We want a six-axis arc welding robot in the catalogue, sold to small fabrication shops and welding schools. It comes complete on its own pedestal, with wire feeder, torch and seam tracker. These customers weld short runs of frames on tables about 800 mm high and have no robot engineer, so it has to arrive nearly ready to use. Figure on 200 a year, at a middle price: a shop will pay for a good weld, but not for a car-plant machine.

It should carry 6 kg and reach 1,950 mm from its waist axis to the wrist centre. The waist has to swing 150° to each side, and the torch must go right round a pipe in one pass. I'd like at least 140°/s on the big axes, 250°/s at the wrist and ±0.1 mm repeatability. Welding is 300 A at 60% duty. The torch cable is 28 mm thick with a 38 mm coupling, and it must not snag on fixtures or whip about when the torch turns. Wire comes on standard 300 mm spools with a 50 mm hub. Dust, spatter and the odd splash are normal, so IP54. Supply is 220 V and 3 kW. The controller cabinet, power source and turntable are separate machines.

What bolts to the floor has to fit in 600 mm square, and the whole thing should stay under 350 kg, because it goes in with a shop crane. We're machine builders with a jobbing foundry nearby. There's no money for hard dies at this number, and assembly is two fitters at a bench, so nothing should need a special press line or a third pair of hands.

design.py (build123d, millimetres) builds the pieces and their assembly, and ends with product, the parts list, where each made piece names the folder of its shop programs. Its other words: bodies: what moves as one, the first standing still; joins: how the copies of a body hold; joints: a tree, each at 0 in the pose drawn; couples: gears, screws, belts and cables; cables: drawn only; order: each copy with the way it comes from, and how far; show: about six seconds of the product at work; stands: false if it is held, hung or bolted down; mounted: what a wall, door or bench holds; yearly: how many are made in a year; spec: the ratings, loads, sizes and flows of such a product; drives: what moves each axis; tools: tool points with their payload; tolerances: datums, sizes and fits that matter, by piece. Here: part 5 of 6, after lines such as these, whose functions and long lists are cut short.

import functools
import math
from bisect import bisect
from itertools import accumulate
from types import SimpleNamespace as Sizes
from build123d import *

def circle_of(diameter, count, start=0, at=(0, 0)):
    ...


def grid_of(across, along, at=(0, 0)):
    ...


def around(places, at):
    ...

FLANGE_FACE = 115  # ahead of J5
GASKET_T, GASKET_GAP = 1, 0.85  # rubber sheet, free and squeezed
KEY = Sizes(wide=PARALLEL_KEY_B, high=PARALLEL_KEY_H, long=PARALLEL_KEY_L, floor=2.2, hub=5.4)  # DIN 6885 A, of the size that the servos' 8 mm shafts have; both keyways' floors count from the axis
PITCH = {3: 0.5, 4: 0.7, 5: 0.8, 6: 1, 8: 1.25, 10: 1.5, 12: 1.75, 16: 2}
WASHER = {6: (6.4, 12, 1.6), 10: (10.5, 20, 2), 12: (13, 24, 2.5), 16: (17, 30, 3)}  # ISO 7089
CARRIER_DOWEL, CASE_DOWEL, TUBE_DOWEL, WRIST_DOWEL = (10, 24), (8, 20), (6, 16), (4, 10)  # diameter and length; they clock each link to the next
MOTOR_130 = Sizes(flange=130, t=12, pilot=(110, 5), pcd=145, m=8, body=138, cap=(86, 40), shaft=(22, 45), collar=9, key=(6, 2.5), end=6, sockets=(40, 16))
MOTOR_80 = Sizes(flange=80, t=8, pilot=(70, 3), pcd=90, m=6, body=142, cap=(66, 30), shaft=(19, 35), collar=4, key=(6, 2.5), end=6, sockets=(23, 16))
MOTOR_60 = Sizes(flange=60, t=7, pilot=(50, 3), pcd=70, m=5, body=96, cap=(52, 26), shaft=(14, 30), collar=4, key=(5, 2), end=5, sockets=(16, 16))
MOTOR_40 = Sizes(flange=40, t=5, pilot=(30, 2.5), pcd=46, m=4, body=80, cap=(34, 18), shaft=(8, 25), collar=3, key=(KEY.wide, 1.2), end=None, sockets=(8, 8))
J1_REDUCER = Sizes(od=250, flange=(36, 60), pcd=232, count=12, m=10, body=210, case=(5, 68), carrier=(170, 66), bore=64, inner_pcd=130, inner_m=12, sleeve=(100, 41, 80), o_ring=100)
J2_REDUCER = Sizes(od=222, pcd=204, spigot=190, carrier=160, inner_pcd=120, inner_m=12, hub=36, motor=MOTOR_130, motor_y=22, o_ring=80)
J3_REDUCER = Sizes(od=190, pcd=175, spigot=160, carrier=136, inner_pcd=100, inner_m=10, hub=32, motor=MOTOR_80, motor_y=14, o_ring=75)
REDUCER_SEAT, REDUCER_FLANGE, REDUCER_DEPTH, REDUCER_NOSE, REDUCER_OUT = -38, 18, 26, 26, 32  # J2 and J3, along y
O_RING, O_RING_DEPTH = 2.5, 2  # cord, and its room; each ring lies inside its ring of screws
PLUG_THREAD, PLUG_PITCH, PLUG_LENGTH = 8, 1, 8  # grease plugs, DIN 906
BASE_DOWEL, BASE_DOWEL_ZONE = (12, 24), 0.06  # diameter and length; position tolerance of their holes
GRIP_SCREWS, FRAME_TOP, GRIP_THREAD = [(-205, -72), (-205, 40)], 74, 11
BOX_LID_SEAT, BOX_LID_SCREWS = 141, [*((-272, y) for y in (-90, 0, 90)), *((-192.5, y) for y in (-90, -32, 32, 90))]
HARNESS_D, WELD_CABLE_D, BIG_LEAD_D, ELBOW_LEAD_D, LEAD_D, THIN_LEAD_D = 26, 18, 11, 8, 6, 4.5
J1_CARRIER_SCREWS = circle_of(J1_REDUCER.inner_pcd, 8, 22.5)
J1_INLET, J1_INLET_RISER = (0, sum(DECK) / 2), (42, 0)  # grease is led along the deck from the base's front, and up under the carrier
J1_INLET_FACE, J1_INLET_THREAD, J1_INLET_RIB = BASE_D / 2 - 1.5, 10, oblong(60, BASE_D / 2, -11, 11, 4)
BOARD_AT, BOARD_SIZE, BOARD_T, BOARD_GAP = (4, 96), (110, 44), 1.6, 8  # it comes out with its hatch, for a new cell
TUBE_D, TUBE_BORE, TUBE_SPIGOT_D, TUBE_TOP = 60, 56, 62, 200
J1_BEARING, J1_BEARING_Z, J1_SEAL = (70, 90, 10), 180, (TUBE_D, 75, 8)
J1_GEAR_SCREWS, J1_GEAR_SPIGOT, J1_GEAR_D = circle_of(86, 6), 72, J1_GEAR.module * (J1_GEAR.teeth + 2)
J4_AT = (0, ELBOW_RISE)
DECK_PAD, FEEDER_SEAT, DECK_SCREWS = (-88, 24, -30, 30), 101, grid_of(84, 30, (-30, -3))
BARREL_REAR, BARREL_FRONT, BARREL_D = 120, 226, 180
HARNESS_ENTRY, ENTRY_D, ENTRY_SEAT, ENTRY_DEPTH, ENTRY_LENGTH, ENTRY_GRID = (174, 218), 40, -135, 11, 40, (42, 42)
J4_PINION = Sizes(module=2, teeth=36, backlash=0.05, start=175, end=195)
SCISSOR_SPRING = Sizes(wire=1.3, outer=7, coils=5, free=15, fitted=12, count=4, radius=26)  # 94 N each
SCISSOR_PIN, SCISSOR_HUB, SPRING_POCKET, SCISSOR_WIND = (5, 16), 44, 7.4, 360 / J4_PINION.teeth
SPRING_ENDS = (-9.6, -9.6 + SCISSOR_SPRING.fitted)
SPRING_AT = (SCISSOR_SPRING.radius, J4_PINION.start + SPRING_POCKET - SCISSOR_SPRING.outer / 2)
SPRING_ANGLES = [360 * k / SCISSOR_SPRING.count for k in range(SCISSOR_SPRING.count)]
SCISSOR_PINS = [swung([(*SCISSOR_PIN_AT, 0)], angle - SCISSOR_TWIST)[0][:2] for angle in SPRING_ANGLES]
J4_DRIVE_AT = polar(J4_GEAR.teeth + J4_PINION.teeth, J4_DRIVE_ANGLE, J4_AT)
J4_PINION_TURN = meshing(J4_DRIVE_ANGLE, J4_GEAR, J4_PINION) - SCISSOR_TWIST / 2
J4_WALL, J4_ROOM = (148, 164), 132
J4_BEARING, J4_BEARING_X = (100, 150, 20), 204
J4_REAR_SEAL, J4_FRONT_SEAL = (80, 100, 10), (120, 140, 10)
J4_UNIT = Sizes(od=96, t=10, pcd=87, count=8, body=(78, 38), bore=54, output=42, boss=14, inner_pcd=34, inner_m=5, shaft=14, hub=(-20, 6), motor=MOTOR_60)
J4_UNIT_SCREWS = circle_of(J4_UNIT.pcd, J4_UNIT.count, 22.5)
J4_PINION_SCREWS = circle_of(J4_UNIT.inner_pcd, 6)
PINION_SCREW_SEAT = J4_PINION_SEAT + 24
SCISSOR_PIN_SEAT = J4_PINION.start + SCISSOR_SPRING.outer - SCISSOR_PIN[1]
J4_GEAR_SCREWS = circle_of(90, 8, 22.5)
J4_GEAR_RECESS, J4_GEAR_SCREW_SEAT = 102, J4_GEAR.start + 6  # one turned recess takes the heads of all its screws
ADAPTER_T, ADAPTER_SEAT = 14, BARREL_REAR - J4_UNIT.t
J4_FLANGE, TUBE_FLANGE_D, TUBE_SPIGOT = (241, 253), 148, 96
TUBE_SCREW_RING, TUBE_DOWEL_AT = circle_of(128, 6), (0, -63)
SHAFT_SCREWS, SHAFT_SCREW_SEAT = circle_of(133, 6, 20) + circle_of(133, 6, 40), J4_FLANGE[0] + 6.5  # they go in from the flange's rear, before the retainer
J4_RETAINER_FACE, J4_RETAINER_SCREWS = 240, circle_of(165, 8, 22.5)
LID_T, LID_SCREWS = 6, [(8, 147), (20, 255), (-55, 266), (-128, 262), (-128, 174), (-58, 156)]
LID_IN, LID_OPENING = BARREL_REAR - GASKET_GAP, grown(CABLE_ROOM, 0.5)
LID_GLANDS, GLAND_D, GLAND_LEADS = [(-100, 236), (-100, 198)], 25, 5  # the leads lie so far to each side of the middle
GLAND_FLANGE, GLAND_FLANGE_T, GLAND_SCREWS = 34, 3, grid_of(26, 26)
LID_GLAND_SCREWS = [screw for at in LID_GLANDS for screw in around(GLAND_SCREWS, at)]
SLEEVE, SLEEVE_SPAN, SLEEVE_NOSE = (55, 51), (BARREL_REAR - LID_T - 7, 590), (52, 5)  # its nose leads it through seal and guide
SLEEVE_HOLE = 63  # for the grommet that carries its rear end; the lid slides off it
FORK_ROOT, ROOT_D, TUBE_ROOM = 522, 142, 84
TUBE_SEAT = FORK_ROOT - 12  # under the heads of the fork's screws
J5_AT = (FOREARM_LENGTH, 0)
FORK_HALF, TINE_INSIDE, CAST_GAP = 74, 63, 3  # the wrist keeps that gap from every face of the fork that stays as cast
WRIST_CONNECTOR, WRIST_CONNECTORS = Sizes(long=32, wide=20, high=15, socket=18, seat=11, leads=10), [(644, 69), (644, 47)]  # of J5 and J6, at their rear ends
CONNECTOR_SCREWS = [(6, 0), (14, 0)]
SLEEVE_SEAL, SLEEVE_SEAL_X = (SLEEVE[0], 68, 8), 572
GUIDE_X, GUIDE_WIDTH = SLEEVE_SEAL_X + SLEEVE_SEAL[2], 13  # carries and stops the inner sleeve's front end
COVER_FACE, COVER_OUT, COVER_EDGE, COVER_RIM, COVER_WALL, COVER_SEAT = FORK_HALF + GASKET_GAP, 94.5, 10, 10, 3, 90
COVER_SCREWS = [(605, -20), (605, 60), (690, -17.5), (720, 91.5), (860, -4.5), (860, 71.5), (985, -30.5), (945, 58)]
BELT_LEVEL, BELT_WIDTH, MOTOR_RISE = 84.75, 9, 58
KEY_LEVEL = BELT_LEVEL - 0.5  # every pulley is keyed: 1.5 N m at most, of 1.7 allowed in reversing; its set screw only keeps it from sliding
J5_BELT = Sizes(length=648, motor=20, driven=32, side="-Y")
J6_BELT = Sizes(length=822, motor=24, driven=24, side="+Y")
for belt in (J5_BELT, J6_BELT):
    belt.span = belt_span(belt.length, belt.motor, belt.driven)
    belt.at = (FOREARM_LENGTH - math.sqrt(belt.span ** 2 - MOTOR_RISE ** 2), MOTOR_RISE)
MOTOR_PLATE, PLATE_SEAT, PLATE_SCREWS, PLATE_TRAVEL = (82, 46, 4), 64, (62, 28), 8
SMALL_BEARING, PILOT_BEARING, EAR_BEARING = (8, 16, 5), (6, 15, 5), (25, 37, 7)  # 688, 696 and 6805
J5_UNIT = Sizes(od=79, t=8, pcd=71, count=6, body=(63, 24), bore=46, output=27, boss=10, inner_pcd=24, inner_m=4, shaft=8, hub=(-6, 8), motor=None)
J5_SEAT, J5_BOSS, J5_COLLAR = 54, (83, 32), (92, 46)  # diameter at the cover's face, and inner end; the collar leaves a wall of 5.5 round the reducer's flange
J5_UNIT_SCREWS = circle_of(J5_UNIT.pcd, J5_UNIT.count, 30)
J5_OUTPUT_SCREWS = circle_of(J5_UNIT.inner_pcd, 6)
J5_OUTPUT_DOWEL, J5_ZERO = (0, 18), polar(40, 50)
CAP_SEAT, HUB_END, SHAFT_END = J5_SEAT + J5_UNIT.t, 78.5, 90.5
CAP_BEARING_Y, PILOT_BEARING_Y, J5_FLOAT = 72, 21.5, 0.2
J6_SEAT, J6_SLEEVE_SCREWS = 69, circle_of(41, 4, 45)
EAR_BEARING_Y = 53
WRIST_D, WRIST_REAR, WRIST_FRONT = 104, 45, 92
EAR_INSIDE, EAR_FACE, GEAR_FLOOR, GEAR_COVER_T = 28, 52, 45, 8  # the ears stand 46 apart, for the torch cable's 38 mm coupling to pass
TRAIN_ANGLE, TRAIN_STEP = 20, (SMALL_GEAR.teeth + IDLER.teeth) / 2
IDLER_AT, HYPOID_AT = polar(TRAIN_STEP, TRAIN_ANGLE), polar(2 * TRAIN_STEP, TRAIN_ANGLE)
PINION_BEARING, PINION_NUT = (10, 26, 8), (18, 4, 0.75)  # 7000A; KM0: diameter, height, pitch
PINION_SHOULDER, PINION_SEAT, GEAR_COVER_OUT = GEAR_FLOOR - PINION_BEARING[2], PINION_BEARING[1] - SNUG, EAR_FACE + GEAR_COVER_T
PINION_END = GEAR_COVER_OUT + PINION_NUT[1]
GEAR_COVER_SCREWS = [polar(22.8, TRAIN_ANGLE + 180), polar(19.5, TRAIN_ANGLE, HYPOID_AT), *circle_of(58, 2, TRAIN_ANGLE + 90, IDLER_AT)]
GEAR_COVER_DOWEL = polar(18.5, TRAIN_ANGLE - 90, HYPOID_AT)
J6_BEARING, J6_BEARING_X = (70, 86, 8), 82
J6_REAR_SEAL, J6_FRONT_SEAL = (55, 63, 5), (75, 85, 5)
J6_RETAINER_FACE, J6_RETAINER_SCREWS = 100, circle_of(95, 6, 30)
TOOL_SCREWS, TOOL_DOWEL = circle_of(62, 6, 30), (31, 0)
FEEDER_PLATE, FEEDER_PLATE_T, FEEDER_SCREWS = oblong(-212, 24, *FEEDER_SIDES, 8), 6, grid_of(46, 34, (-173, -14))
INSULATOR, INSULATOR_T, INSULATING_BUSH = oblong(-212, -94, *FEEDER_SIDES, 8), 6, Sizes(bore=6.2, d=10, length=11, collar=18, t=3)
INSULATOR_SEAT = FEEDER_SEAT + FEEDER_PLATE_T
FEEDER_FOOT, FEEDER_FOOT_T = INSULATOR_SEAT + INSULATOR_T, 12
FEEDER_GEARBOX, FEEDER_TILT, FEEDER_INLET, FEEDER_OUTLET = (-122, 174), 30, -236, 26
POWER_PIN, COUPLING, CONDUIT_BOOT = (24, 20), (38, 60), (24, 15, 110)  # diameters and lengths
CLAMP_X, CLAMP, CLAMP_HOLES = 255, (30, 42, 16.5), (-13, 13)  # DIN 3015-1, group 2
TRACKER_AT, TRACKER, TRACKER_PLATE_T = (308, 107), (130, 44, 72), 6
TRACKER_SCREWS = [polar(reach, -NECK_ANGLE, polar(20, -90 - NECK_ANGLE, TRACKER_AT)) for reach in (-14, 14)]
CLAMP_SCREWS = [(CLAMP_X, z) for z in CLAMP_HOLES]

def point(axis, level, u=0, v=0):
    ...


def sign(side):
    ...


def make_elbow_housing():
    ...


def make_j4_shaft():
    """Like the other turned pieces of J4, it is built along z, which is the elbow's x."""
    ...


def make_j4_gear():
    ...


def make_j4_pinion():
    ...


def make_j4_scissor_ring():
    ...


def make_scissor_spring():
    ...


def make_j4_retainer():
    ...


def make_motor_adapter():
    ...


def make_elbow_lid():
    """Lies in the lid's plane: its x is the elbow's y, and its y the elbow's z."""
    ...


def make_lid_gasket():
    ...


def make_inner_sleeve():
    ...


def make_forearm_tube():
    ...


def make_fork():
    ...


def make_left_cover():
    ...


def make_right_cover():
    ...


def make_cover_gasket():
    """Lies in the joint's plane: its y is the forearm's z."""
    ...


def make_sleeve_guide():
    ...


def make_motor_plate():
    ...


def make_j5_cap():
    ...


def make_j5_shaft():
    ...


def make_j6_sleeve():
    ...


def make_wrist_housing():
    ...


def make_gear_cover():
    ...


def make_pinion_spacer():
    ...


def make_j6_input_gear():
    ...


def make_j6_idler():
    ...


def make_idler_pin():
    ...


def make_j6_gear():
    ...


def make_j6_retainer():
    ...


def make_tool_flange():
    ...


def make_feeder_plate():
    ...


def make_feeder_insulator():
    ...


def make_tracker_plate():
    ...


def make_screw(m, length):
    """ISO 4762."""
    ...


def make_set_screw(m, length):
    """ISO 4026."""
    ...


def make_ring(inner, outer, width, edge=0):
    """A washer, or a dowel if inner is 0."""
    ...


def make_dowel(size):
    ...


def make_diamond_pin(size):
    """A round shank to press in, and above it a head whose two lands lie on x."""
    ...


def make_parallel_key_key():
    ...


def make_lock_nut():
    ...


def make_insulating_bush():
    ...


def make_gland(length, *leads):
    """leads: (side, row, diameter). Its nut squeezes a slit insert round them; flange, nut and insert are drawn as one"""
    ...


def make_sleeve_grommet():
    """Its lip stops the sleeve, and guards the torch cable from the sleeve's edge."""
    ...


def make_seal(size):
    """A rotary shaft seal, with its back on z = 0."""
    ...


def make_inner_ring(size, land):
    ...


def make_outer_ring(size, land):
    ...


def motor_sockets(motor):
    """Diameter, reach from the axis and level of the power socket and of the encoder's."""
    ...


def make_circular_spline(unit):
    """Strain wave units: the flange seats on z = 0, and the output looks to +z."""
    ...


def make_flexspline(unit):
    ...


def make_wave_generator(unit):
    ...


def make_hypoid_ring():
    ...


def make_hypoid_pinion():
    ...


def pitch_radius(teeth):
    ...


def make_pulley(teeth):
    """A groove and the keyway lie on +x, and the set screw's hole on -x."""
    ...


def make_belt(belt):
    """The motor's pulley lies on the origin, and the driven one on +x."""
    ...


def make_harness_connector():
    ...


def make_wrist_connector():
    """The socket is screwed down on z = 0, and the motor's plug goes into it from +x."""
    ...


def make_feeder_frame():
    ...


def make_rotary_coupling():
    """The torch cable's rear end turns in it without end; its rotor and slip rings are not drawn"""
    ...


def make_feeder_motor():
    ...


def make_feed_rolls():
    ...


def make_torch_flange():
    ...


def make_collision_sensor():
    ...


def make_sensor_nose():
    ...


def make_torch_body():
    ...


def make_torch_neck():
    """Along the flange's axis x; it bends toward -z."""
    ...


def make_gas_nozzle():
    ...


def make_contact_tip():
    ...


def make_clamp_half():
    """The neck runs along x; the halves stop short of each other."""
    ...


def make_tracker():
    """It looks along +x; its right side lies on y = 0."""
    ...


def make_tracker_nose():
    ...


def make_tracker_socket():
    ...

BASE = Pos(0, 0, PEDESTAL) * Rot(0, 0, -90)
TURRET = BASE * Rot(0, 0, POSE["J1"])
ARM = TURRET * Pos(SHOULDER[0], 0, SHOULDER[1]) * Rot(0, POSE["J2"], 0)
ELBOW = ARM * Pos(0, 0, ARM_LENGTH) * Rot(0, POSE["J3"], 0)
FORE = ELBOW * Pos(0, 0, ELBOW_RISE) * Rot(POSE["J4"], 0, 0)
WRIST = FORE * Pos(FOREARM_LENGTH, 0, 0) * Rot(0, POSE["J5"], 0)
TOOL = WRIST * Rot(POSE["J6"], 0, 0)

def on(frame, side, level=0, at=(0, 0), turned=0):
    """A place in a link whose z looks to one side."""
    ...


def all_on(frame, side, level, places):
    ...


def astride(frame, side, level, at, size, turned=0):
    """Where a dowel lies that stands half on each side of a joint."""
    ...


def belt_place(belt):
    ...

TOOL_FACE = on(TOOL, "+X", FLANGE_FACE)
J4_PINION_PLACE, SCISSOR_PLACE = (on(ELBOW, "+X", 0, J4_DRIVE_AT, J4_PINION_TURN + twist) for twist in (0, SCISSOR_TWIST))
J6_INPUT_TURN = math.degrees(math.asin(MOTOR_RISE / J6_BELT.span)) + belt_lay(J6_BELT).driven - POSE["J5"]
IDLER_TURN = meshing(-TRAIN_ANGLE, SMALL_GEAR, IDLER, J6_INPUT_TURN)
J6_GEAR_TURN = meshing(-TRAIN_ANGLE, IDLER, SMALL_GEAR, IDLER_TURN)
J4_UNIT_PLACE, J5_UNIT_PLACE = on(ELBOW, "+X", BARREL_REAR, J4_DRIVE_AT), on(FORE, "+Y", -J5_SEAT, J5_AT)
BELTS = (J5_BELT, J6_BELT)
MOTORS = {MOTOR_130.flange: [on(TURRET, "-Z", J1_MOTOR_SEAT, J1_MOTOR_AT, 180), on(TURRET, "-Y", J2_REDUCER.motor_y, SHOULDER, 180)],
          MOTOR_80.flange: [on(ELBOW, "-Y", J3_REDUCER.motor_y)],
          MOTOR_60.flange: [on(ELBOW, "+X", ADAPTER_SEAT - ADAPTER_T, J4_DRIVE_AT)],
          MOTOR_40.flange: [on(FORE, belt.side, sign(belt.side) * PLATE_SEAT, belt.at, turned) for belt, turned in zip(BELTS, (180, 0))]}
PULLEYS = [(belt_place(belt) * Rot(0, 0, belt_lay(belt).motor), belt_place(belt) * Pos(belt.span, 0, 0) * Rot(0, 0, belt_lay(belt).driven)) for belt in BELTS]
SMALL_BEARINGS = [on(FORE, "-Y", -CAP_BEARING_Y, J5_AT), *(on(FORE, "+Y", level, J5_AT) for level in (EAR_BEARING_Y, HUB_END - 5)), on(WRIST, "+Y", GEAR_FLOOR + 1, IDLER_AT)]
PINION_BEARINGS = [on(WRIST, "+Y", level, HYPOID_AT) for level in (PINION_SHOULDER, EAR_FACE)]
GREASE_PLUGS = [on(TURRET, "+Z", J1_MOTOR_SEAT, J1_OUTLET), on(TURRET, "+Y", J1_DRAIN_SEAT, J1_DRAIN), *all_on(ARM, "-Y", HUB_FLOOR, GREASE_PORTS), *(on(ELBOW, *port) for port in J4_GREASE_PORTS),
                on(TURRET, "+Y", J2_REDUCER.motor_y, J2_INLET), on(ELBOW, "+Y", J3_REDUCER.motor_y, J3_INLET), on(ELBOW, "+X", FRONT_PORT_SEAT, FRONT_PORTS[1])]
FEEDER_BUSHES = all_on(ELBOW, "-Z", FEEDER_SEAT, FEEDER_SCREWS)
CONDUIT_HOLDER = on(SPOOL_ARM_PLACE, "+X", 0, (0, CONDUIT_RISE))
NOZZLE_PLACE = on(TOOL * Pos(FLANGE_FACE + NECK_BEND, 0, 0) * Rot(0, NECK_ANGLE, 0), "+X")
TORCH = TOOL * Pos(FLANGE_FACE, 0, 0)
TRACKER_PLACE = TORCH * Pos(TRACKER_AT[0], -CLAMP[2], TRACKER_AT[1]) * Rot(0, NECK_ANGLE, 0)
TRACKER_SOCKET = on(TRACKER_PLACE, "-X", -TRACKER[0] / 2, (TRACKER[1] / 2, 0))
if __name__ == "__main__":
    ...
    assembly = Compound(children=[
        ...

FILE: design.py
        *[place * make_set_screw(PLUG_THREAD, PLUG_LENGTH) for place in GREASE_PLUGS],  # Grease plug
        on(BASE, "+X", J1_INLET_FACE, J1_INLET) * make_set_screw(J1_INLET_THREAD, PLUG_LENGTH),  # Inlet plug-1
        ELBOW * make_elbow_housing(),  # Elbow housing-1
        on(ELBOW, "+X", J4_WALL[1] - J4_REAR_SEAL[2], J4_AT) * make_seal(J4_REAR_SEAL),  # J4 rear seal-1
        on(FORE, "+X") * make_j4_shaft(),  # J4 shaft-1
        on(FORE, "+X") * make_j4_gear(),  # J4 gear-1
        *[place * make_screw(5, 40) for place in all_on(FORE, "-X", J4_GEAR_SCREW_SEAT, J4_GEAR_SCREWS)],  # J4 gear screw
        on(FORE, "+X", J4_BEARING_X) * make_inner_ring(J4_BEARING, 124),  # J4 bearing inner ring-1
        on(FORE, "+X", J4_BEARING_X) * make_outer_ring(J4_BEARING, 124),  # J4 bearing outer ring-1
        on(ELBOW, "+X", 0, J4_AT) * make_j4_retainer(),  # J4 retainer-1
        on(ELBOW, "-X", J4_RETAINER_FACE, J4_AT) * make_seal(J4_FRONT_SEAL),  # J4 front seal-1
        *[place * make_screw(5, 20) for place in all_on(ELBOW, "+X", J4_RETAINER_FACE - 5, around(J4_RETAINER_SCREWS, J4_AT))],  # J4 retainer screw

        J4_UNIT_PLACE * make_circular_spline(J4_UNIT),  # J4 circular spline-1
        J4_UNIT_PLACE * Rot(0, 0, J4_PINION_TURN) * make_flexspline(J4_UNIT),  # J4 flexspline-1
        J4_UNIT_PLACE * make_wave_generator(J4_UNIT),  # J4 wave generator-1
        J4_UNIT_PLACE * Pos(0, 0, J4_UNIT.hub[1]) * make_ring(5.3, 18, 1.6),  # Wave generator washer-1
        J4_UNIT_PLACE * Pos(0, 0, J4_UNIT.hub[1] + 1.6) * make_screw(5, 12),  # Wave generator screw-1
        J4_PINION_PLACE * make_j4_pinion(),  # J4 pinion-1
        SCISSOR_PLACE * make_j4_scissor_ring(),  # J4 scissor ring-1
        *[place * make_dowel(SCISSOR_PIN) for place in all_on(SCISSOR_PLACE, "+Z", SCISSOR_PIN_SEAT, SCISSOR_PINS)],  # Scissor pin
        *[on(J4_PINION_PLACE * Rot(0, 0, angle), "+Y", SPRING_ENDS[0], SPRING_AT) * make_scissor_spring() for angle in SPRING_ANGLES],  # Scissor spring
        *[place * make_screw(5, 35) for place in all_on(J4_PINION_PLACE, "+Z", PINION_SCREW_SEAT, J4_PINION_SCREWS)],  # J4 pinion screw
        on(ELBOW, "+X", 0, J4_DRIVE_AT) * make_motor_adapter(),  # Motor adapter-1
        *[place * make_screw(4, 30) for place in all_on(ELBOW, "-X", ADAPTER_SEAT - ADAPTER_T + 4.5, around(J4_UNIT_SCREWS, J4_DRIVE_AT))],  # J4 reducer screw
        on(ELBOW, "+X", LID_IN - LID_T) * make_elbow_lid(),  # Elbow lid-1
        on(ELBOW, "+X", BARREL_REAR - GASKET_T) * make_lid_gasket(),  # Lid gasket-1
        on(ELBOW, "+X", 0, J4_AT) * make_inner_sleeve(),  # Inner sleeve-1
        on(ELBOW, "-X", LID_IN, J4_AT) * make_sleeve_grommet(),  # Sleeve grommet-1
        *[place * make_screw(5, 16) for place in all_on(ELBOW, "-X", LID_IN - LID_T, LID_SCREWS)],  # Lid screw
        on(ELBOW, "-X", LID_IN - LID_T, LID_GLANDS[0]) * make_gland(34, (-1, 0, LEAD_D), (1, 0, LEAD_D)),  # Upper gland-1
        on(ELBOW, "-X", LID_IN - LID_T, LID_GLANDS[1]) * make_gland(22, (1, 1, ELBOW_LEAD_D), (-1, 1, LEAD_D), (-1, -1, LEAD_D), (1, -1, LEAD_D)),  # Lower gland-1
        *[place * make_screw(3, 8) for place in all_on(ELBOW, "-X", LID_IN - LID_T - GLAND_FLANGE_T, LID_GLAND_SCREWS)],  # Gland screw
        on(ELBOW, "-Y", ENTRY_SEAT, HARNESS_ENTRY) * make_harness_connector(),  # Harness connector-1
        *[place * make_screw(4, 10) for place in all_on(ELBOW, "-Y", ENTRY_SEAT - 3, grid_of(*ENTRY_GRID, HARNESS_ENTRY))],  # Harness connector screw
        on(ELBOW, "+Z", FEEDER_SEAT) * make_feeder_plate(),  # Feeder plate-1
        *[place * make_screw(8, 16) for place in all_on(ELBOW, "+Z", INSULATOR_SEAT, DECK_SCREWS)],  # Feeder plate screw
        on(ELBOW, "+Z", INSULATOR_SEAT) * make_feeder_insulator(),  # Feeder insulator-1
        ELBOW * make_feeder_frame(),  # Feeder frame-1
        ELBOW * make_feeder_motor(),  # Feeder motor-1
        ELBOW * make_feed_rolls(),  # Feed rolls-1
        *[place * make_insulating_bush() for place in FEEDER_BUSHES],  # Insulating bush
        *[place * Pos(0, 0, INSULATING_BUSH.t) * make_ring(*WASHER[6]) for place in FEEDER_BUSHES],  # Feeder washer
        *[place * Pos(0, 0, INSULATING_BUSH.t + WASHER[6][2]) * make_screw(6, 25) for place in FEEDER_BUSHES],  # Feeder screw
        on(ELBOW, "+X", FEEDER_OUTLET, J4_AT) * make_rotary_coupling(),  # Rotary coupling-1
        FORE * make_forearm_tube(),  # Forearm tube-1
        *[place * make_screw(8, 25) for place in all_on(FORE, "-X", TUBE_SEAT, TUBE_SCREW_RING)],  # Tube screw
        *[place * make_screw(6, 20) for place in all_on(FORE, "-X", SHAFT_SCREW_SEAT, SHAFT_SCREWS)],  # J4 shaft screw
        *[astride(FORE, "+X", face, TUBE_DOWEL_AT, TUBE_DOWEL) * make_dowel(TUBE_DOWEL) for face in (J4_FLANGE[1], FORK_ROOT)],  # Tube dowel
        FORE * make_fork(),  # Fork-1
        on(FORE, "+X", GUIDE_X) * make_sleeve_guide(),  # Sleeve guide-1
        on(FORE, "+X", SLEEVE_SEAL_X) * make_seal(SLEEVE_SEAL),  # Sleeve seal-1
        *[place * make_motor_plate() for place in MOTORS[40]],  # Motor plate
        *[place * make_screw(4, 12) for motor in MOTORS[40] for place in all_on(motor, "+Z", MOTOR_PLATE[2], grid_of(*PLATE_SCREWS))],  # Motor plate screw
        *[place * make_wrist_connector() for place in all_on(FORE, "-Y", -FORK_HALF, WRIST_CONNECTORS)],  # Wrist connector
        *[place * make_screw(3, 20) for at in WRIST_CONNECTORS for place in all_on(FORE, "-Y", -FORK_HALF - WRIST_CONNECTOR.seat, around(CONNECTOR_SCREWS, at))],  # Wrist connector screw
        PULLEYS[0][0] * make_pulley(J5_BELT.motor),  # J5 motor pulley-1
        PULLEYS[0][1] * make_pulley(J5_BELT.driven),  # J5 driven pulley-1
        *[place * make_pulley(J6_BELT.motor) for place in PULLEYS[1]],  # J6 pulley
        *[on(driven, "+X", KEY.floor, (0, KEY_LEVEL - BELT_LEVEL)) * Rot(0, 0, 90) * make_parallel_key_key() for _, driven in PULLEYS],  # Pulley key
        *[on(place, "-X", -SMALL_BEARING[0] / 2 - 3) * make_set_screw(3, 3) for pair in PULLEYS for place in pair],  # Pulley set screw
        belt_place(J5_BELT) * make_belt(J5_BELT),  # J5 belt-1
        belt_place(J6_BELT) * make_belt(J6_BELT),  # J6 belt-1
        *[on(FORE, "-Y", level) * make_cover_gasket() for level in (-FORK_HALF, FORK_HALF + GASKET_T)],  # Cover gasket
        FORE * make_right_cover(),  # Right cover-1
        FORE * make_left_cover(),  # Left cover-1
        *[place * make_screw(4, 25) for belt in BELTS for place in all_on(FORE, belt.side, sign(belt.side) * COVER_SEAT, COVER_SCREWS)],  # Cover screw
        J5_UNIT_PLACE * make_circular_spline(J5_UNIT),  # J5 circular spline-1
        on(WRIST, "+Y", -J5_SEAT) * make_flexspline(J5_UNIT),  # J5 flexspline-1
        J5_UNIT_PLACE * make_wave_generator(J5_UNIT),  # J5 wave generator-1
        *[place * make_screw(4, 16) for place in all_on(WRIST, "-Y", J5_UNIT.output - J5_UNIT.boss - J5_SEAT, J5_OUTPUT_SCREWS)],  # J5 output screw
        astride(WRIST, "-Y", J5_UNIT.output - J5_SEAT, J5_OUTPUT_DOWEL, WRIST_DOWEL) * make_dowel(WRIST_DOWEL),  # J5 output dowel-1
        on(FORE, "-Y", 0, J5_AT) * make_j5_cap(),  # J5 cap-1
        PULLEYS[0][1] * Pos(0, 0, -BELT_LEVEL) * make_j5_shaft(),  # J5 shaft-1
        *[place * make_screw(4, 20) for place in all_on(FORE, "-Y", -CAP_SEAT - 4, around(J5_UNIT_SCREWS, J5_AT))],  # J5 reducer screw
        *[place * make_inner_ring(SMALL_BEARING, 10.6) for place in SMALL_BEARINGS],  # Small bearing inner ring
        *[place * make_outer_ring(SMALL_BEARING, 10.6) for place in SMALL_BEARINGS],  # Small bearing outer ring
        on(WRIST, "-Y", -PILOT_BEARING_Y) * make_inner_ring(PILOT_BEARING, 8.9),  # Pilot bearing inner ring-1
        on(WRIST, "-Y", -PILOT_BEARING_Y) * make_outer_ring(PILOT_BEARING, 8.9),  # Pilot bearing outer ring-1
        on(FORE, "+Y", 0, J5_AT) * make_j6_sleeve(),  # J6 sleeve-1
        *[place * make_screw(4, 10) for place in all_on(FORE, "+Y", J6_SEAT + 4, around(J6_SLEEVE_SCREWS, J5_AT))],  # J6 sleeve screw
        WRIST * make_wrist_housing(),  # Wrist housing-1
        WRIST * make_gear_cover(),  # Gear cover-1
        on(WRIST, "+Y", EAR_FACE - 5, GEAR_COVER_DOWEL) * make_ring(0, 3, 10, 0.3),  # Gear cover dowel-1
        *[place * make_screw(3, 12) for place in all_on(WRIST, "+Y", GEAR_COVER_OUT - 3, GEAR_COVER_SCREWS)],  # Gear cover screw
        on(WRIST, "+Y", EAR_BEARING_Y) * make_inner_ring(EAR_BEARING, 28.8),  # Ear bearing inner ring-1
        on(WRIST, "+Y", EAR_BEARING_Y) * make_outer_ring(EAR_BEARING, 28.8),  # Ear bearing outer ring-1
        on(WRIST, "+Y", turned=J6_INPUT_TURN) * make_j6_input_gear(),  # J6 input gear-1
        on(WRIST, "+Y", 0, IDLER_AT, IDLER_TURN) * make_j6_idler(),  # J6 idler-1
        on(WRIST, "+Y", 0, IDLER_AT) * make_idler_pin(),  # Idler pin-1
        on(WRIST, "+Y", 0, HYPOID_AT, J6_GEAR_TURN) * make_j6_gear(),  # J6 gear-1
        on(WRIST, "+Y", 0, HYPOID_AT) * make_hypoid_pinion(),  # Hypoid pinion-1
        *[place * make_inner_ring(PINION_BEARING, 15) for place in PINION_BEARINGS],  # Pinion bearing inner ring
        *[place * make_outer_ring(PINION_BEARING, 15) for place in PINION_BEARINGS],  # Pinion bearing outer ring
        on(WRIST, "+Y", 0, HYPOID_AT, 180 - TRAIN_ANGLE) * make_pinion_spacer(),  # Pinion spacer-1
        on(WRIST, "+Y", GEAR_COVER_OUT, HYPOID_AT) * make_lock_nut(),  # Pinion nut-1
        on(TOOL, "+X") * make_hypoid_ring(),  # Hypoid ring-1
        on(WRIST, "+X", WRIST_REAR + 3) * make_seal(J6_REAR_SEAL),  # J6 rear seal-1
        on(WRIST, "+X", J6_BEARING_X) * make_inner_ring(J6_BEARING, 77),  # J6 bearing inner ring-1
        on(WRIST, "+X", J6_BEARING_X) * make_outer_ring(J6_BEARING, 77),  # J6 bearing outer ring-1
        on(WRIST, "+X") * make_j6_retainer(),  # J6 retainer-1
        on(WRIST, "-X", J6_RETAINER_FACE) * make_seal(J6_FRONT_SEAL),  # J6 front seal-1
        *[place * make_screw(4, 16) for place in all_on(WRIST, "+X", J6_RETAINER_FACE, J6_RETAINER_SCREWS)],  # J6 retainer screw
        on(TOOL, "+X") * make_tool_flange(),  # Tool flange-1
        on(TOOL, "+X", FLANGE_FACE - 6, TOOL_DOWEL, 90) * make_diamond_pin(WRIST_DOWEL),  # Tool dowel-1
        TOOL_FACE * make_torch_flange(),  # Torch flange-1
        *[place * make_screw(4, 16) for place in all_on(TOOL_FACE, "+Z", 9, TOOL_SCREWS)],  # Tool screw
        TOOL_FACE * make_collision_sensor(),  # Collision sensor-1
        TOOL_FACE * make_sensor_nose(),  # Sensor nose-1
        TOOL_FACE * make_torch_body(),  # Torch body-1
        TORCH * make_torch_neck(),  # Torch neck-1
        NOZZLE_PLACE * make_contact_tip(),  # Contact tip-1
        NOZZLE_PLACE * make_gas_nozzle(),  # Gas nozzle-1
        *[on(TORCH, side, 0, (CLAMP_X, 0)) * make_clamp_half() for side in ("-Y", "+Y")],  # Clamp half
        *[place * make_screw(6, 40) for place in all_on(TORCH, "+Y", CLAMP[2], CLAMP_SCREWS)],  # Clamp screw
        on(TORCH, "-Y", -CLAMP[2]) * make_tracker_plate(),  # Tracker plate-1
        *[place * make_screw(6, 16) for place in all_on(TORCH, "-Y", -CLAMP[2] - TRACKER_PLATE_T, TRACKER_SCREWS)],  # Tracker screw
        TRACKER_PLACE * make_tracker(),  # Tracker-1
        TRACKER_PLACE * make_tracker_nose(),  # Tracker nose-1
        TRACKER_SOCKET * make_tracker_socket(),  # Tracker socket-1
    ])


# ---------------------------------------------------------------- product
FRAMES = {"base": BASE, "turret": TURRET, "lower arm": ARM, "elbow": ELBOW, "forearm": FORE, "wrist": WRIST, "flange": TOOL,
          "J1 rotor": TURRET, "J1 input": TURRET, "J2 rotor": TURRET, "J3 rotor": ELBOW, "J4 rotor": ELBOW, "J4 pinion": ELBOW,
          "J5 rotor": FORE, "J5 input": FORE, "J6 rotor": FORE, "J6 input": WRIST, "J6 idler": WRIST, "J6 pinion": WRIST}
BODIES = {body: [] for body in FRAMES}
WHITE, BLACK_PAINT = "#ebe8df paint", "black paint"


def spot(frame, *at):
    return list((frame * Pos(*at)).position)


def heading(frame, way):
    return list(((frame * Pos(*way)).position - frame.position).normalized())


def each(name, count, first=1):
    return [f"{name}-{n}" for n in range(first, first + count)]


def bought(what, material, finish, grams, *threads):
    return {"bought": what, "material": material, "finish": finish, "grams": grams, **({"threads": [t for group in threads for t in group]} if threads else {})}


def thread(d, start, end, places=((0, 0),), pitch=None, male=False, axis="Z"):
    return [{"male": male, "d": d, "pitch": pitch or PITCH[d], "from": list(point(axis, start, *at)), "to": list(point(axis, end, *at))} for at in places]


def servo_pieces(motor, what, *grams):
    sockets = [thread(d, reach, reach - 8, [(0, z)], 1, True, "X") for d, reach, z in motor_sockets(motor) if motor.end]
    end = [thread(motor.end, motor.shaft[1], motor.shaft[1] - 16)] if motor.end else []
    parts = (("housing", "aluminium", BLACK_PAINT, sockets), ("stator", "electrical steel and copper", "copper", []), ("rotor", "steel", "bright steel", end),
             ("brake", "steel", "zinc steel", []), ("encoder", "FR4", "green plastic", []), ("bearing", "bearing steel", "bright steel", []))
    name = f"AC servo motor {motor.flange} flange, 220 V, {what}, 3000 rpm (5000 at most), oil seal, 24 V brake, 17-bit absolute encoder"
    return {f"Servo {motor.flange} {part}": bought(name, material, finish, mass, *threads) for (part, material, finish, threads), mass in zip(parts, grams)}


def reducer_pieces(joint, unit, what, case, carrier, gear):
    return {f"{joint} reducer case": bought(what, "alloy steel", WHITE, case),
            f"{joint} reducer carrier": bought(what, "alloy steel", "bright steel", carrier, thread(unit.inner_m, REDUCER_OUT, REDUCER_OUT - 24, circle_of(unit.inner_pcd, 8, 22.5))),
            f"{joint} reducer input gear": bought(what, "alloy steel", "blackened steel", gear)}


def seal(size, grams):
    return bought("rotary shaft seal {} x {} x {}, NBR".format(*size), "rubber NBR", "black rubber", grams)


def rings(name, what, inner=None, outer=None):
    return {f"{name} {part} ring": bought(what, "bearing steel", "bright steel", grams) if grams else {"bought": what} for part, grams in (("inner", inner), ("outer", outer))}


def pulley(teeth, grams):
    return bought(f"timing pulley HTD 3M, {teeth} teeth, 9 wide, bore 8 with keyway, without hub", "aluminium", "aluminium", grams, thread(3, -4, 2 - pitch_radius(teeth), axis="X"))


J1_UNIT_NAME = "hollow cycloidal reducer size 100C, 36.75 to 1, 980 N m"
J4_UNIT_NAME = "strain wave reducer unit 20 with crossed roller bearing, 50 to 1, 25 N m"
J5_UNIT_NAME = "strain wave reducer unit 17 with crossed roller bearing, 50 to 1, 21 N m"
HYPOID_NAME = "hypoid reducer gear set, hollow, 45 to 1, 14 N m"
CONNECTOR_NAME = "modular heavy-duty connector size 24B, 6 poles 70 A, 3 poles 40 A, 17 poles 10 A and 42 for signals, with hood and levers"
FEEDER_NAME = "MIG feeder unit, 24 V 80 W, with gas valve and power pin socket"
SENSOR_NAME = "hollow torch collision sensor, 24 V"
TORCH_NAME = "robot MIG torch, 350 A, air cooled"
TRACKER_NAME = "laser seam tracker, 24 V 8 W"
SCREWS = {"Base": (16, 40), "Cable entry": (5, 25), "Grip": (5, 10), "Box lid": (4, 12), "Panel": (5, 12), "Socket": (4, 8), "Hatch": (4, 10), "Board": (3, 6), "Cable tube": (5, 12), "J1 carrier": (12, 40), "J1 case": (10, 40), "Centre gear": (5, 20),
          "Servo 130": (8, 25), "Servo 80": (6, 20), "Servo 60": (5, 16), "Servo 40": (4, 10), "Pinion": (6, 16), "J2 case": (8, 35), "J2 carrier": (12, 40), "J3 case": (8, 35), "J3 carrier": (10, 40),
          "Input gear": (6, 50), "Harness bracket": (6, 16), "Harness connector": (4, 10), "Clip": (6, 8), "Arm clip": (6, 12), "Clip plate": (6, 12), "Spool foot": (10, 25), "Spool hub": (12, 30), "Spool head": (8, 12), "J4 gear": (5, 40), "J4 retainer": (5, 20),
          "Wave generator": (5, 12), "J4 pinion": (5, 35), "J4 reducer": (4, 30), "Lid": (5, 16), "Gland": (3, 8), "Feeder plate": (8, 16), "Feeder": (6, 25), "Tube": (8, 25), "J4 shaft": (6, 20), "Motor plate": (4, 12), "Cover": (4, 25),
          "Wrist connector": (3, 20), "J5 output": (4, 16), "J5 reducer": (4, 20), "J6 sleeve": (4, 10), "Gear cover": (3, 12), "J6 retainer": (4, 16), "Tool": (4, 16), "Clamp": (6, 40), "Tracker": (6, 16)}
MADE = {("mild steel S235", BLACK_PAINT): ["Floor plate", "Column", "Top plate", "Harness bracket", "Clip plate"],
        ("mild steel S235", WHITE): ["Connector panel", "Battery hatch", "Box lid", "Spool foot", "Spool post", "Spool shelf", "Spool head", "Spool gusset", "Spool arm", "Feeder plate"],
        ("mild steel S235", "zinc steel"): ["Motor plate"],
        ("ductile iron", WHITE): ["Base", "Turret"],  # stress relieved before machining, a step that is not listed
        ("aluminium A356", WHITE): ["Lower arm", "Elbow housing", "Fork"],  # heat treated to T6 before machining, a step that is not listed
        ("aluminium 6061-T6", WHITE): ["J4 retainer", "Motor adapter", "Elbow lid", "Forearm tube", "Left cover", "Right cover"],
        ("aluminium 6061-T6", "black anodised aluminium"): ["Wrist housing", "Gear cover", "J6 retainer", "Tracker plate", "Inner sleeve"],
        ("aluminium 6061-T6", "aluminium"): ["J5 cap"],
        ("aluminium 5052-H32", "aluminium"): ["Rating plate"],
        ("steel C45", "zinc steel"): ["Cable tube", "Tool flange"],
        ("steel C45", WHITE): ["J4 shaft"],
        ("steel C45", "blackened steel"): ["J5 shaft", "J6 sleeve", "Idler pin", "Pinion spacer", "Stop pin"],
        ("case-hardening steel 16MnCr5", "steel"): ["Centre gear", "J1 pinion", "J4 gear", "J4 pinion", "J4 scissor ring", "J6 input gear", "J6 idler", "J6 gear"],
        ("rubber NBR", "black rubber"): ["Panel gasket", "Hatch gasket", "Box gasket", "Lid gasket", "Cover gasket"],
        ("acetal (POM)", "white plastic"): ["Sleeve guide", "Cable guard"],
        ("phenolic laminate", "#5a3520 plastic"): ["Feeder insulator"],
        ("spring steel", "bright steel"): ["Scissor spring"],
        ("FR4", "green plastic"): ["Battery board"]}
DIAMOND_PINS = {"Base diamond pin": (BASE_DOWEL, 16), "Carrier dowel": (CARRIER_DOWEL, 11), "Case dowel": (CASE_DOWEL, 6), "Tool dowel": (WRIST_DOWEL, 0.7)}  # size, grams
DOWELS = {"Tube dowel": TUBE_DOWEL, "J5 output dowel": WRIST_DOWEL, "Scissor pin": SCISSOR_PIN}
O_RINGS = {"Cable tube": TUBE_SPIGOT_D, "J1 case": J1_REDUCER.body - 2 * O_RING, "J2 case": J2_REDUCER.spigot - 2 * O_RING, "J3 case": J3_REDUCER.spigot - 2 * O_RING,
           "J1 carrier": J1_REDUCER.o_ring, "J2 carrier": J2_REDUCER.o_ring, "J3 carrier": J3_REDUCER.o_ring,
           **{f"Servo {motor.flange}": motor.pilot[0] - 2 * O_RING for motor in (MOTOR_130, MOTOR_80, MOTOR_60)}}
# The screws of the reducers are class 12.9: at J2, eight M12 at 68 kN hold 4900 N m by friction, against a peak of 2770.
# Every screw goes in with medium threadlocker, which also seals the threads that go through a wall; it is no piece here
# Where milled seats run out into the skin of a casting, their edges are filed by hand before painting, a step that is not listed
# The flat metal joints of J4 to J6 have flange sealant, and J5 and J6 are greased for life behind sealed (2RS) bearings; sealant and grease are left out
# Shims set the clamping of both crossed roller bearings, and the hypoid pinion's depth and preload; they are drawn as part of their shoulders
PIECES = {
    **{name: {"folder": name.lower().replace(" ", "_"), "material": material, "finish": finish} for (material, finish), names in MADE.items() for name in names},
    **{f"{name} screw": {"bought": f"ISO4762 M{m}x{length}"} for name, (m, length) in SCREWS.items()},
    "Pulley set screw": {"bought": "ISO4026 M3x3"},
    "Buffer screw": {"bought": "ISO7380 M6x16"},
    "Pulley key": bought(f"parallel key DIN6885 A {KEY.wide} x {KEY.high} x {KEY.long}, steel C45", "steel C45", "bright steel", 0.66),
    **{f"{name} washer": {"bought": f"ISO7089 M{SCREWS[name][0]}"} for name in ("Base", "J2 carrier", "J3 carrier", "Feeder")},
    "Base dowel": {"bought": "ISO2338 {}x{}".format(*BASE_DOWEL)},
    "Gear cover dowel": {"bought": "ISO2338 3x10"},
    **{name: {"bought": "ISO2338 {}x{}".format(*size)} for name, size in DOWELS.items()},
    **{name: bought("diamond locating pin {} x {}, hardened and ground, press-fit shank s6".format(*size), "steel", "bright steel", grams) for name, (size, grams) in DIAMOND_PINS.items()},
    **{f"{name} O-ring": {"bought": f"ORING {bore:g}x{O_RING}"} for name, bore in O_RINGS.items()},
    "Pinion washer": bought("shaft end washer 6.6 x 28 x 2.5", "steel", "blackened steel", 11),
    "Wave generator washer": bought("shaft end washer 5.3 x 18 x 1.6", "steel", "blackened steel", 3),
    "Standoff": bought("male-female hexagon standoff M3 x 8 + 4, brass", "brass", "brass", 2, thread(3, 0, -4, male=True), thread(3, BOARD_GAP, 2)),
    "Eye bolt": bought("eye bolt DIN580 M16, 700 kg, steel C15E, zinc-plated", "forged steel C15E", "zinc steel", 273, thread(16, 0, -27, male=True)),
    "Grease plug": bought("taper screw plug DIN906 M8x1, steel, hexagon socket 4", "steel", "zinc steel", 2.5, thread(PLUG_THREAD, 0, -PLUG_LENGTH, pitch=PLUG_PITCH, male=True)),
    "Inlet plug": bought("taper screw plug DIN906 M10x1, steel, hexagon socket 5", "steel", "zinc steel", 3.5, thread(J1_INLET_THREAD, 0, -PLUG_LENGTH, pitch=PLUG_PITCH, male=True)),
    "Buffer": bought("flat stop buffer 52 x 30 x 14, 95 Shore A, for two M6", "polyurethane on steel", "black plastic", 58),
    "Harness clip": bought(f"cushioned harness clamp for {HARNESS_D} mm sleeves, M6", "steel", "zinc steel", 21),
    "Cable clip": bought(f"cushioned harness clamp for {WELD_CABLE_D} mm cables, M6", "steel", "zinc steel", 16),
    "Lead clip": bought(f"cushioned harness clamp for {LEAD_D} mm cables, M6", "steel", "zinc steel", 8),
    "Cable entry": bought("split cable entry frame 178 x 62 with gasket and seven grommets, IP54, with a screwed pressure plate for strain relief", "PA6-GF30", "black plastic", 190,
                          thread(5, FRAME_TOP, FRAME_TOP - GRIP_THREAD, GRIP_SCREWS)),
    **{f"{place} gland": bought(f"square flange cable gland for a {GLAND_D} hole, with gasket and split insert for {leads} leads, IP54", "aluminium", "nickel", grams) for place, leads, grams in (("Upper", 2, 44), ("Lower", 4, 32))},

    "Sleeve grommet": bought(f"lipped grommet for a {SLEEVE_HOLE} hole and a {SLEEVE[0]} tube", "rubber EPDM", "black rubber", 22),
    "Insulating bush": bought("insulating shoulder bush for M6, 10 x 11, collar 18", "PA6-GF30", "black plastic", 2),
    "Harness connector": bought("keyed hybrid flange connector, 4 poles 25 A, 15 poles 10 A and 36 for signals, with its plug", "aluminium", BLACK_PAINT, 190),
    "Wrist connector": bought("keyed and latched hybrid connector, 6 poles 250 V 9 A and 6 for signals, with its plug", "PBT-GF30", "black plastic", 11),
    "Main socket": bought(CONNECTOR_NAME, "aluminium", "grey paint", 380),
    "Main plug": bought(CONNECTOR_NAME, "aluminium", "dark grey paint", 520),
    "Welding socket": bought("insulated welding cable coupling 70-95, 500 A, with plug", "brass", "black plastic", 300, thread(24, 0, -26, pitch=1.5, male=True)),
    "Welding socket nut": bought("panel nut M24 x 1.5", "brass", "brass", 28, thread(24, 0, 8, pitch=1.5)),
    "Gas coupling": bought("bulkhead gas coupling for 6 mm hose", "brass", "brass", 55, thread(14, 0, -18, pitch=1, male=True)),
    "Gas coupling nut": bought("panel nut M14 x 1", "brass", "brass", 7, thread(14, 0, 5, pitch=1)),
    "Earth stud": bought("earth stud M6 with toothed washer and cable lug", "brass", "brass", 12, thread(6, 0, -12, male=True)),
    "Earth stud nut": bought("serrated panel nut M6", "brass", "brass", 3, thread(6, 0, 5)),
    "Conduit coupling": bought("insulating bulkhead coupling for wire conduit, with bend guard", "PA6-GF30", "black plastic", 50, thread(16, 0, -16, pitch=1.5, male=True)),
    "Conduit coupling nut": bought("panel nut M16 x 1.5", "PA6-GF30", "black plastic", 2, thread(16, 0, 6, pitch=1.5)),
    **servo_pieces(MOTOR_130, "3 kW, 9.55 N m, 18 A", 3000, 3300, 2260, 1500, 25, 80),
    **servo_pieces(MOTOR_80, "1 kW, 3.18 N m, 6 A", 1000, 1290, 1040, 540, 14, 55),
    **servo_pieces(MOTOR_60, "400 W, 1.27 N m, 2.8 A", 430, 440, 420, 170, 8, 24),
    **servo_pieces(MOTOR_40, "100 W, 0.32 N m, 1.1 A", 140, 160, 150, 65, 3, 5),
    "Large plug": bought("keyed angled motor plug M40, 4 poles 70 A and 2 for the brake", "zinc", BLACK_PAINT, 360, thread(MOTOR_130.sockets[0], -6, 0, pitch=1)),
    "Medium plug": bought("keyed angled motor plug M23, 4 poles 30 A and 2 for the brake", "zinc", BLACK_PAINT, 110, thread(MOTOR_80.sockets[0], -6, 0, pitch=1)),
    "Small plug": bought("keyed angled motor plug M16, 8 poles, 9 A", "zinc", BLACK_PAINT, 40, thread(16, -6, 0, pitch=1)),
    "J1 reducer case": bought(J1_UNIT_NAME, "alloy steel", "grey steel", 8500),
    "J1 reducer carrier": bought(J1_UNIT_NAME, "alloy steel", "bright steel", 9800, thread(J1_REDUCER.inner_m, 0, 24, J1_CARRIER_SCREWS)),
    "J1 reducer input": bought(J1_UNIT_NAME, "alloy steel", "blackened steel", 1200, thread(5, J1_REDUCER.sleeve[2], J1_REDUCER.sleeve[2] - 13, J1_GEAR_SCREWS)),
    **reducer_pieces("J2", J2_REDUCER, "cycloidal reducer size 125N, 121 to 1, 1225 N m", 4900, 8700, 300),
    **reducer_pieces("J3", J3_REDUCER, "cycloidal reducer size 40E, 153 to 1, 412 N m", 3400, 5650, 250),
    "J4 circular spline": bought(J4_UNIT_NAME, "cast iron", "grey steel", 680),
    "J4 flexspline": bought(J4_UNIT_NAME, "alloy steel", "bright steel", 220, thread(5, J4_UNIT.output, J4_UNIT.output - 12, J4_PINION_SCREWS)),
    "J4 wave generator": bought(J4_UNIT_NAME, "bearing steel", "bright steel", 110),
    "J5 circular spline": bought(J5_UNIT_NAME, "cast iron", "grey steel", 440),
    "J5 flexspline": bought(J5_UNIT_NAME, "alloy steel", "bright steel", 140),
    "J5 wave generator": bought(J5_UNIT_NAME, "bearing steel", "bright steel", 70),
    "Hypoid ring": bought(HYPOID_NAME, "alloy steel", "bright steel", 190),
    "Hypoid pinion": bought(HYPOID_NAME, "alloy steel", "bright steel", 26, thread(PINION_BEARING[0], GEAR_COVER_OUT, PINION_END, pitch=PINION_NUT[2], male=True)),
    "Pinion nut": bought("lock nut KM0, M10 x 0.75", "steel", "blackened steel", 4, thread(PINION_BEARING[0], 0, PINION_NUT[1], pitch=PINION_NUT[2])),
    **rings("Pinion bearing", "angular contact ball bearing 7000A, 10 x 26 x 8, 5.3 kN, 2.6 kN static", 6, 13),
    **rings("Centre bearing", "thin section ball bearing 6814, 70 x 90 x 10", 54, 80),
    **rings("J4 bearing", "crossed roller bearing 100 x 150 x 20, split outer ring, 50.9 kN", 640, 810),
    **rings("J6 bearing", "crossed roller bearing 70 x 86 x 8, 6.4 kN", 48, 62),
    **rings("Ear bearing", "BEARING 6805"),
    **rings("Small bearing", "BEARING 688"),
    **rings("Pilot bearing", "BEARING 696"),
    "J1 seal": seal(J1_SEAL, 22), "J4 rear seal": seal(J4_REAR_SEAL, 45), "J4 front seal": seal(J4_FRONT_SEAL, 65),
    "Sleeve seal": seal(SLEEVE_SEAL, 18), "J6 rear seal": seal(J6_REAR_SEAL, 7), "J6 front seal": seal(J6_FRONT_SEAL, 11),
    "J5 motor pulley": pulley(J5_BELT.motor, 8), "J5 driven pulley": pulley(J5_BELT.driven, 21), "J6 pulley": pulley(J6_BELT.motor, 11),
    **{f"{joint} belt": {**bought(f"timing belt HTD {belt.length}-3M-9", "rubber CR", "black rubber", belt.length // 40), "flexible": True} for joint, belt in zip(("J5", "J6"), BELTS)},
    "Spool cover": bought("dust cover for 300 mm wire spools", "PC", "clear", 560),
    "Spool hub": bought("wire spool hub 50 mm with friction brake", "PA6-GF30", "black plastic", 320, thread(12, 0, 24)),
    "Feeder frame": bought(FEEDER_NAME, "aluminium", "dark grey paint", 1300, thread(6, FEEDER_FOOT, FEEDER_FOOT + FEEDER_FOOT_T, FEEDER_SCREWS),
                           thread(POWER_PIN[0], FEEDER_OUTLET, FEEDER_OUTLET - POWER_PIN[1] - 3, [J4_AT], 1.5, axis="X")),
    "Rotary coupling": bought("rotating power pin for a robot torch cable, endless, 500 A, with gas way and two signal slip rings", "brass in PA6-GF30", "black plastic", 420,
                              thread(POWER_PIN[0], 0, -POWER_PIN[1], pitch=1.5, male=True)),
    "Feeder motor": bought(FEEDER_NAME, "steel", BLACK_PAINT, 2600),
    "Feed rolls": bought(FEEDER_NAME, "steel", "bright steel", 600),
    "Torch flange": bought("torch flange for a 50 mm hollow wrist", "aluminium", "aluminium", 110, thread(70, 14, 24, pitch=1.5)),
    "Collision sensor": bought(SENSOR_NAME, "aluminium", "black anodised aluminium", 420, thread(70, 15, 24, pitch=1.5, male=True)),
    "Sensor nose": bought(SENSOR_NAME, "aluminium", "aluminium", 200, thread(44, 100, 116, pitch=1.5)),
    "Torch body": bought(TORCH_NAME, "brass in PA6-GF30", "black plastic", 330, thread(44, 100, 116, pitch=1.5, male=True)),  # its jacket keeps the welding current from the arm
    "Torch neck": bought(TORCH_NAME, "copper in insulation", "black plastic", 240),
    "Contact tip": bought(TORCH_NAME, "copper", "copper", 45),
    "Gas nozzle": bought(TORCH_NAME, "copper", "nickel", 70),
    "Clamp half": bought("pipe clamp half DIN 3015-1, 18 mm, aluminium", "aluminium", "black anodised aluminium", 42),
    "Tracker": bought(TRACKER_NAME, "aluminium", "#d9a93a paint", 520, thread(6, 0, 12, [(x, -20) for x in (-14, 14)], axis="Y")),
    "Tracker nose": bought(TRACKER_NAME, "aluminium", BLACK_PAINT, 110),
    "Tracker socket": bought(TRACKER_NAME, "brass", "nickel", 25),
}


def put(body, copies, side="+Z", travel=60, **others):
    """A step of assembly: these copies of a body come from one of its sides. Parts of the same unit on other bodies come with them."""
    copies = [copies] if isinstance(copies, str) else copies
    BODIES[body] += [copy for copy in copies if copy[0] != "@"]
    for other, copy in others.items():
        BODIES[other.replace("_", " ")].append(copy)
    return {"put": copies + list(others.values()), "from": heading(FRAMES[body], point(side, sign(side))) if isinstance(side, str) else side, "travel": travel}


def put_along(body, copy, *moves):
    """It comes by several straight moves, which are listed from its place outward."""
    BODIES[body].append(copy)
    return {"put": [copy], "path": [[Vector(move).length * part for part in heading(FRAMES[body], move)] for move in moves]}


def group(name, *steps):
    return {"group": name, "steps": list(steps)}


def put_servo(body, joint, flange, n, side, travel=260):
    fixed = [f"Servo {flange} {part}-{n}" for part in ("housing", "stator", "brake", "encoder")] + each(f"Servo {flange} bearing", 2, 2 * n - 1)
    return put(body, fixed, side, travel, **{f"{joint} rotor": f"Servo {flange} rotor-{n}"})


def put_bearing(name, n, outer, inner, side, travel):
    return put(outer, f"{name} outer ring-{n}", side, travel, **{inner: f"{name} inner ring-{n}"})


def put_belt(copy):
    BODIES["forearm"].append(copy)
    return {"put": [copy], "in_place": "wound"}


def put_set_screw(body, n):
    return put(body, f"Pulley set screw-{n}", heading(PULLEYS[(n - 1) // 2][(n - 1) % 2], (-1, 0, 0)), 10)


def put_key(body, n):
    return put(body, f"Pulley key-{n}", heading(PULLEYS[n - 1][1], (1, 0, 0)), 10)


ALONG_CONDUIT, AGAINST_CONDUIT = (heading(CONDUIT_HOLDER, (0, 0, way)) for way in (1, -1))
ORDER = [
    put("base", "Floor plate-1"), put("base", "Column-1"), put("base", "Top plate-1"), put("base", ["Base dowel-1", "Base diamond pin-1"]), put("base", "Earth stud-2"),
    group("panel", put("base", "Connector panel-1"), put("base", ["Main socket-1", "Main plug-1"], "-X"), put("base", each("Socket screw", 4), "-X", 120),
          put("base", ["Welding socket-1", "Gas coupling-1", "Earth stud-1"], "-X"), put("base", ["Welding socket nut-1", "Gas coupling nut-1", "Earth stud nut-1"], "+X")),
    group("hatch", put("base", "Battery hatch-1"), put("base", "Hatch gasket-1", "+X"), put("base", each("Standoff", 4), "+X"), put("base", "Battery board-1", "+X"), put("base", each("Board screw", 4), "+X")),
    group("base", put("base", "Base-1"), put("base", "Stop pin-1", travel=90), put("base", "Carrier dowel-1", travel=90), put("base", "Inlet plug-1", "+X"), put("base", "Rating plate-1", "+Y"),
          put("base", "Cable entry-1", "-X", 110), put("base", each("Cable entry screw", 6), "-X", 110), put("base", "Panel gasket-1", "-X"),
          put("base", "@panel", "-X", 110), put("base", each("Panel screw", 6), "-X"), put("base", "@hatch", "-X"), put("base", each("Hatch screw", 4), "-X")),
    group("J1 reducer", put("turret", "J1 reducer case-1", base="J1 reducer carrier-1", J1_input="J1 reducer input-1"), put("J1 input", "Centre gear-1"),
          put("J1 input", each("Centre gear screw", 6)), put_bearing("Centre bearing", 1, "turret", "J1 input", "+Z", 30), put("base", "J1 carrier O-ring-1", "-Z")),
    group("waist", put("turret", "Turret-1"), put("turret", "J1 seal-1", "-Z", 90), put("turret", "J1 case O-ring-1", "-Z"), put("turret", "Case dowel-1", "-Z"),
          put("turret", "@J1 reducer", "-Z", 90), put("turret", each("J1 case screw", 12), "-Z"), put("base", "@base", "-Z", 90), put("base", each("J1 carrier screw", 8), "-Z", 120),
          put("base", "Cable tube O-ring-1", "-Z", 90), put("base", "Cable tube-1", "-Z", 220), put("base", each("Cable tube screw", 4), "-Z", 90), put("turret", each("Eye bolt", 2)),
          put("turret", "Grease plug-1", travel=200), put("turret", "Grease plug-2", "+Y"), put("turret", "Grease plug-9", "+Y", 110), put("turret", "Cable clip-1"), put("turret", "Clip screw-1"),
          put_along("turret", "Cable guard-1", (0, 0, 20), (-60, 0, 0), (0, 0, 200)), put("turret", "Cable clip-5", "+Y", 120), put("turret", "Clip screw-8", "+Y", 120),
          put("turret", "Cable clip-6", "-Y"), put("turret", "Clip screw-9", "-Y")),
    put("base", "@waist"), put("base", each("Base washer", 4)), put("base", each("Base screw", 4)),
    put("base", each("Grip screw", 2), travel=90), put_along("base", "Box gasket-1", (0, 0, 2), (-100, 0, 0)), put_along("base", "Box lid-1", (0, 0, 2), (-100, 0, 0)), put("base", each("Box lid screw", len(BOX_LID_SCREWS))),
    group("J1 motor", put_servo("turret", "J1", 130, 1, "+Z"), put("J1 rotor", "J1 pinion-1", "-Z"), put("J1 rotor", "Pinion washer-1", "-Z"), put("J1 rotor", "Pinion screw-1", "-Z")),
    put("turret", "Servo 130 O-ring-1", travel=260), put("turret", "@J1 motor", travel=260), put("turret", each("Servo 130 screw", 4), travel=200),
    put("turret", "Case dowel-2", "-Y"), put("turret", "J2 case O-ring-1", "-Y", 90), put("turret", "J2 reducer case-1", "-Y", 90, lower_arm="J2 reducer carrier-1"), put("turret", each("J2 case screw", 16), "-Y"),
    group("J2 motor", put_servo("turret", "J2", 130, 2, "+Y"), put("J2 rotor", "J2 reducer input gear-1", "-Y"), put("J2 rotor", "Input gear screw-1", "-Y")),
    put("turret", "Servo 130 O-ring-2", "+Y", 120), put("turret", "@J2 motor", "+Y", 260), put("turret", each("Servo 130 screw", 4, 5), "+Y", 200),
    put("turret", each("Large plug", 2) + each("Small plug", 2), "-X", 12),
    put("turret", "Harness bracket-1", "-Y"), put("turret", each("Harness bracket screw", 2), "-Y", 120), put("turret", ["Harness clip-1", "Cable clip-2"], travel=30), put("turret", each("Clip screw", 2, 2), travel=30),
    group("lower arm", put("lower arm", "Lower arm-1"), put("lower arm", each("Carrier dowel", 2, 2), "+Y"),
          *(step for n, side in enumerate(("+X", "-X") * 2, 1) for step in (put("lower arm", f"Buffer-{n}", side), put("lower arm", each("Buffer screw", 2, 2 * n - 1), side)))),
    put("lower arm", "J2 carrier O-ring-1", "-Y"), put("lower arm", "@lower arm", "-Y", 90), put("lower arm", each("J2 carrier washer", 8), "-Y", 110), put("lower arm", each("J2 carrier screw", 8), "-Y", 110),
    put("lower arm", each("Grease plug", 4, 3), "-Y", 90), put("lower arm", each("Harness clip", 2, 2), "-Y"), put("lower arm", each("Arm clip screw", 2), "-Y"),
    put("lower arm", each("Clip plate", 2), "-Y"), put("lower arm", each("Clip plate screw", 4), "-Y"), put("lower arm", each("Cable clip", 2, 3), "-Y"), put("lower arm", each("Clip screw", 2, 6), "-Y"),
    group("scissor ring", put("J4 pinion", "J4 scissor ring-1"), put("J4 pinion", each("Scissor pin", SCISSOR_SPRING.count), "+X", 30)),
    group("J4 pinion", put("J4 pinion", "J4 pinion-1"), put("J4 pinion", each("Scissor spring", SCISSOR_SPRING.count), "-X", 30),
          {**put("J4 pinion", "@scissor ring", "-X", 30), "turn": {"at": spot(J4_PINION_PLACE, 0, 0, J4_PINION.start), "axis": heading(J4_PINION_PLACE, (0, 0, 1)), "angle": SCISSOR_WIND}}),
    group("J4 drive", put("elbow", "Motor adapter-1"), put("elbow", "Servo 60 O-ring-1", "-X"), put_servo("elbow", "J4", 60, 1, "-X"), put("elbow", each("Servo 60 screw", 4), "-X", 130),
          put("elbow", "J4 circular spline-1", "+X", J4_pinion="J4 flexspline-1", J4_rotor="J4 wave generator-1"), put("J4 rotor", "Wave generator washer-1", "+X"), put("J4 rotor", "Wave generator screw-1", "+X"),
          put("J4 pinion", "@J4 pinion", "+X"), put("J4 pinion", each("J4 pinion screw", 6), "+X")),
    group("J3 motor", put_servo("elbow", "J3", 80, 1, "+Y"), put("J3 rotor", "J3 reducer input gear-1", "-Y"), put("J3 rotor", "Input gear screw-2", "-Y")),
    group("elbow", put("elbow", "Elbow housing-1"), put("elbow", "J4 rear seal-1", "+X", 90), put("elbow", "Case dowel-3", "-Y"), put("elbow", "Grease plug-10", "+Y", 90), put("elbow", "Lead clip-1"), put("elbow", "Clip screw-4"),
          put("elbow", "@J4 drive", "-X", 90), put("elbow", each("J4 reducer screw", 8), "-X", 140), put("elbow", each("Small plug", 2, 4), "+Y", 12), put("elbow", "Grease plug-7"), put("elbow", "Grease plug-11", "+X"),
          put("elbow", "J3 case O-ring-1", "-Y", 90), put("elbow", "J3 reducer case-1", "-Y", 90, lower_arm="J3 reducer carrier-1"), put("elbow", each("J3 case screw", 16), "-Y"),
          put("elbow", "Servo 80 O-ring-1", "+Y", 120), put("elbow", "@J3 motor", "+Y", 260), put("elbow", each("Servo 80 screw", 4), "+Y", 200), put("elbow", ["Medium plug-1", "Small plug-3"], "+X", 12),
          put("elbow", "Harness connector-1", "-Y", 30),
          put("elbow", each("Harness connector screw", 4), "-Y"), put("lower arm", "J3 carrier O-ring-1", "-Y")),
    put("elbow", "@elbow", "+Y", 90), put("lower arm", each("J3 carrier washer", 8), "-Y", 110), put("lower arm", each("J3 carrier screw", 8), "-Y", 110),
    group("J6 retainer", put("wrist", "J6 retainer-1"), put("wrist", "J6 front seal-1", "+X")),
    group("tool flange", put("flange", "Tool flange-1"), put("wrist", "@J6 retainer", "-X"), put_bearing("J6 bearing", 1, "wrist", "flange", "-X", 60), put("flange", "Hypoid ring-1", "-X"), put("flange", "Tool dowel-1", "+X")),
    group("J6 pinion", put("J6 pinion", "Hypoid pinion-1"), put_bearing("Pinion bearing", 1, "wrist", "J6 pinion", "+Y", 40)),
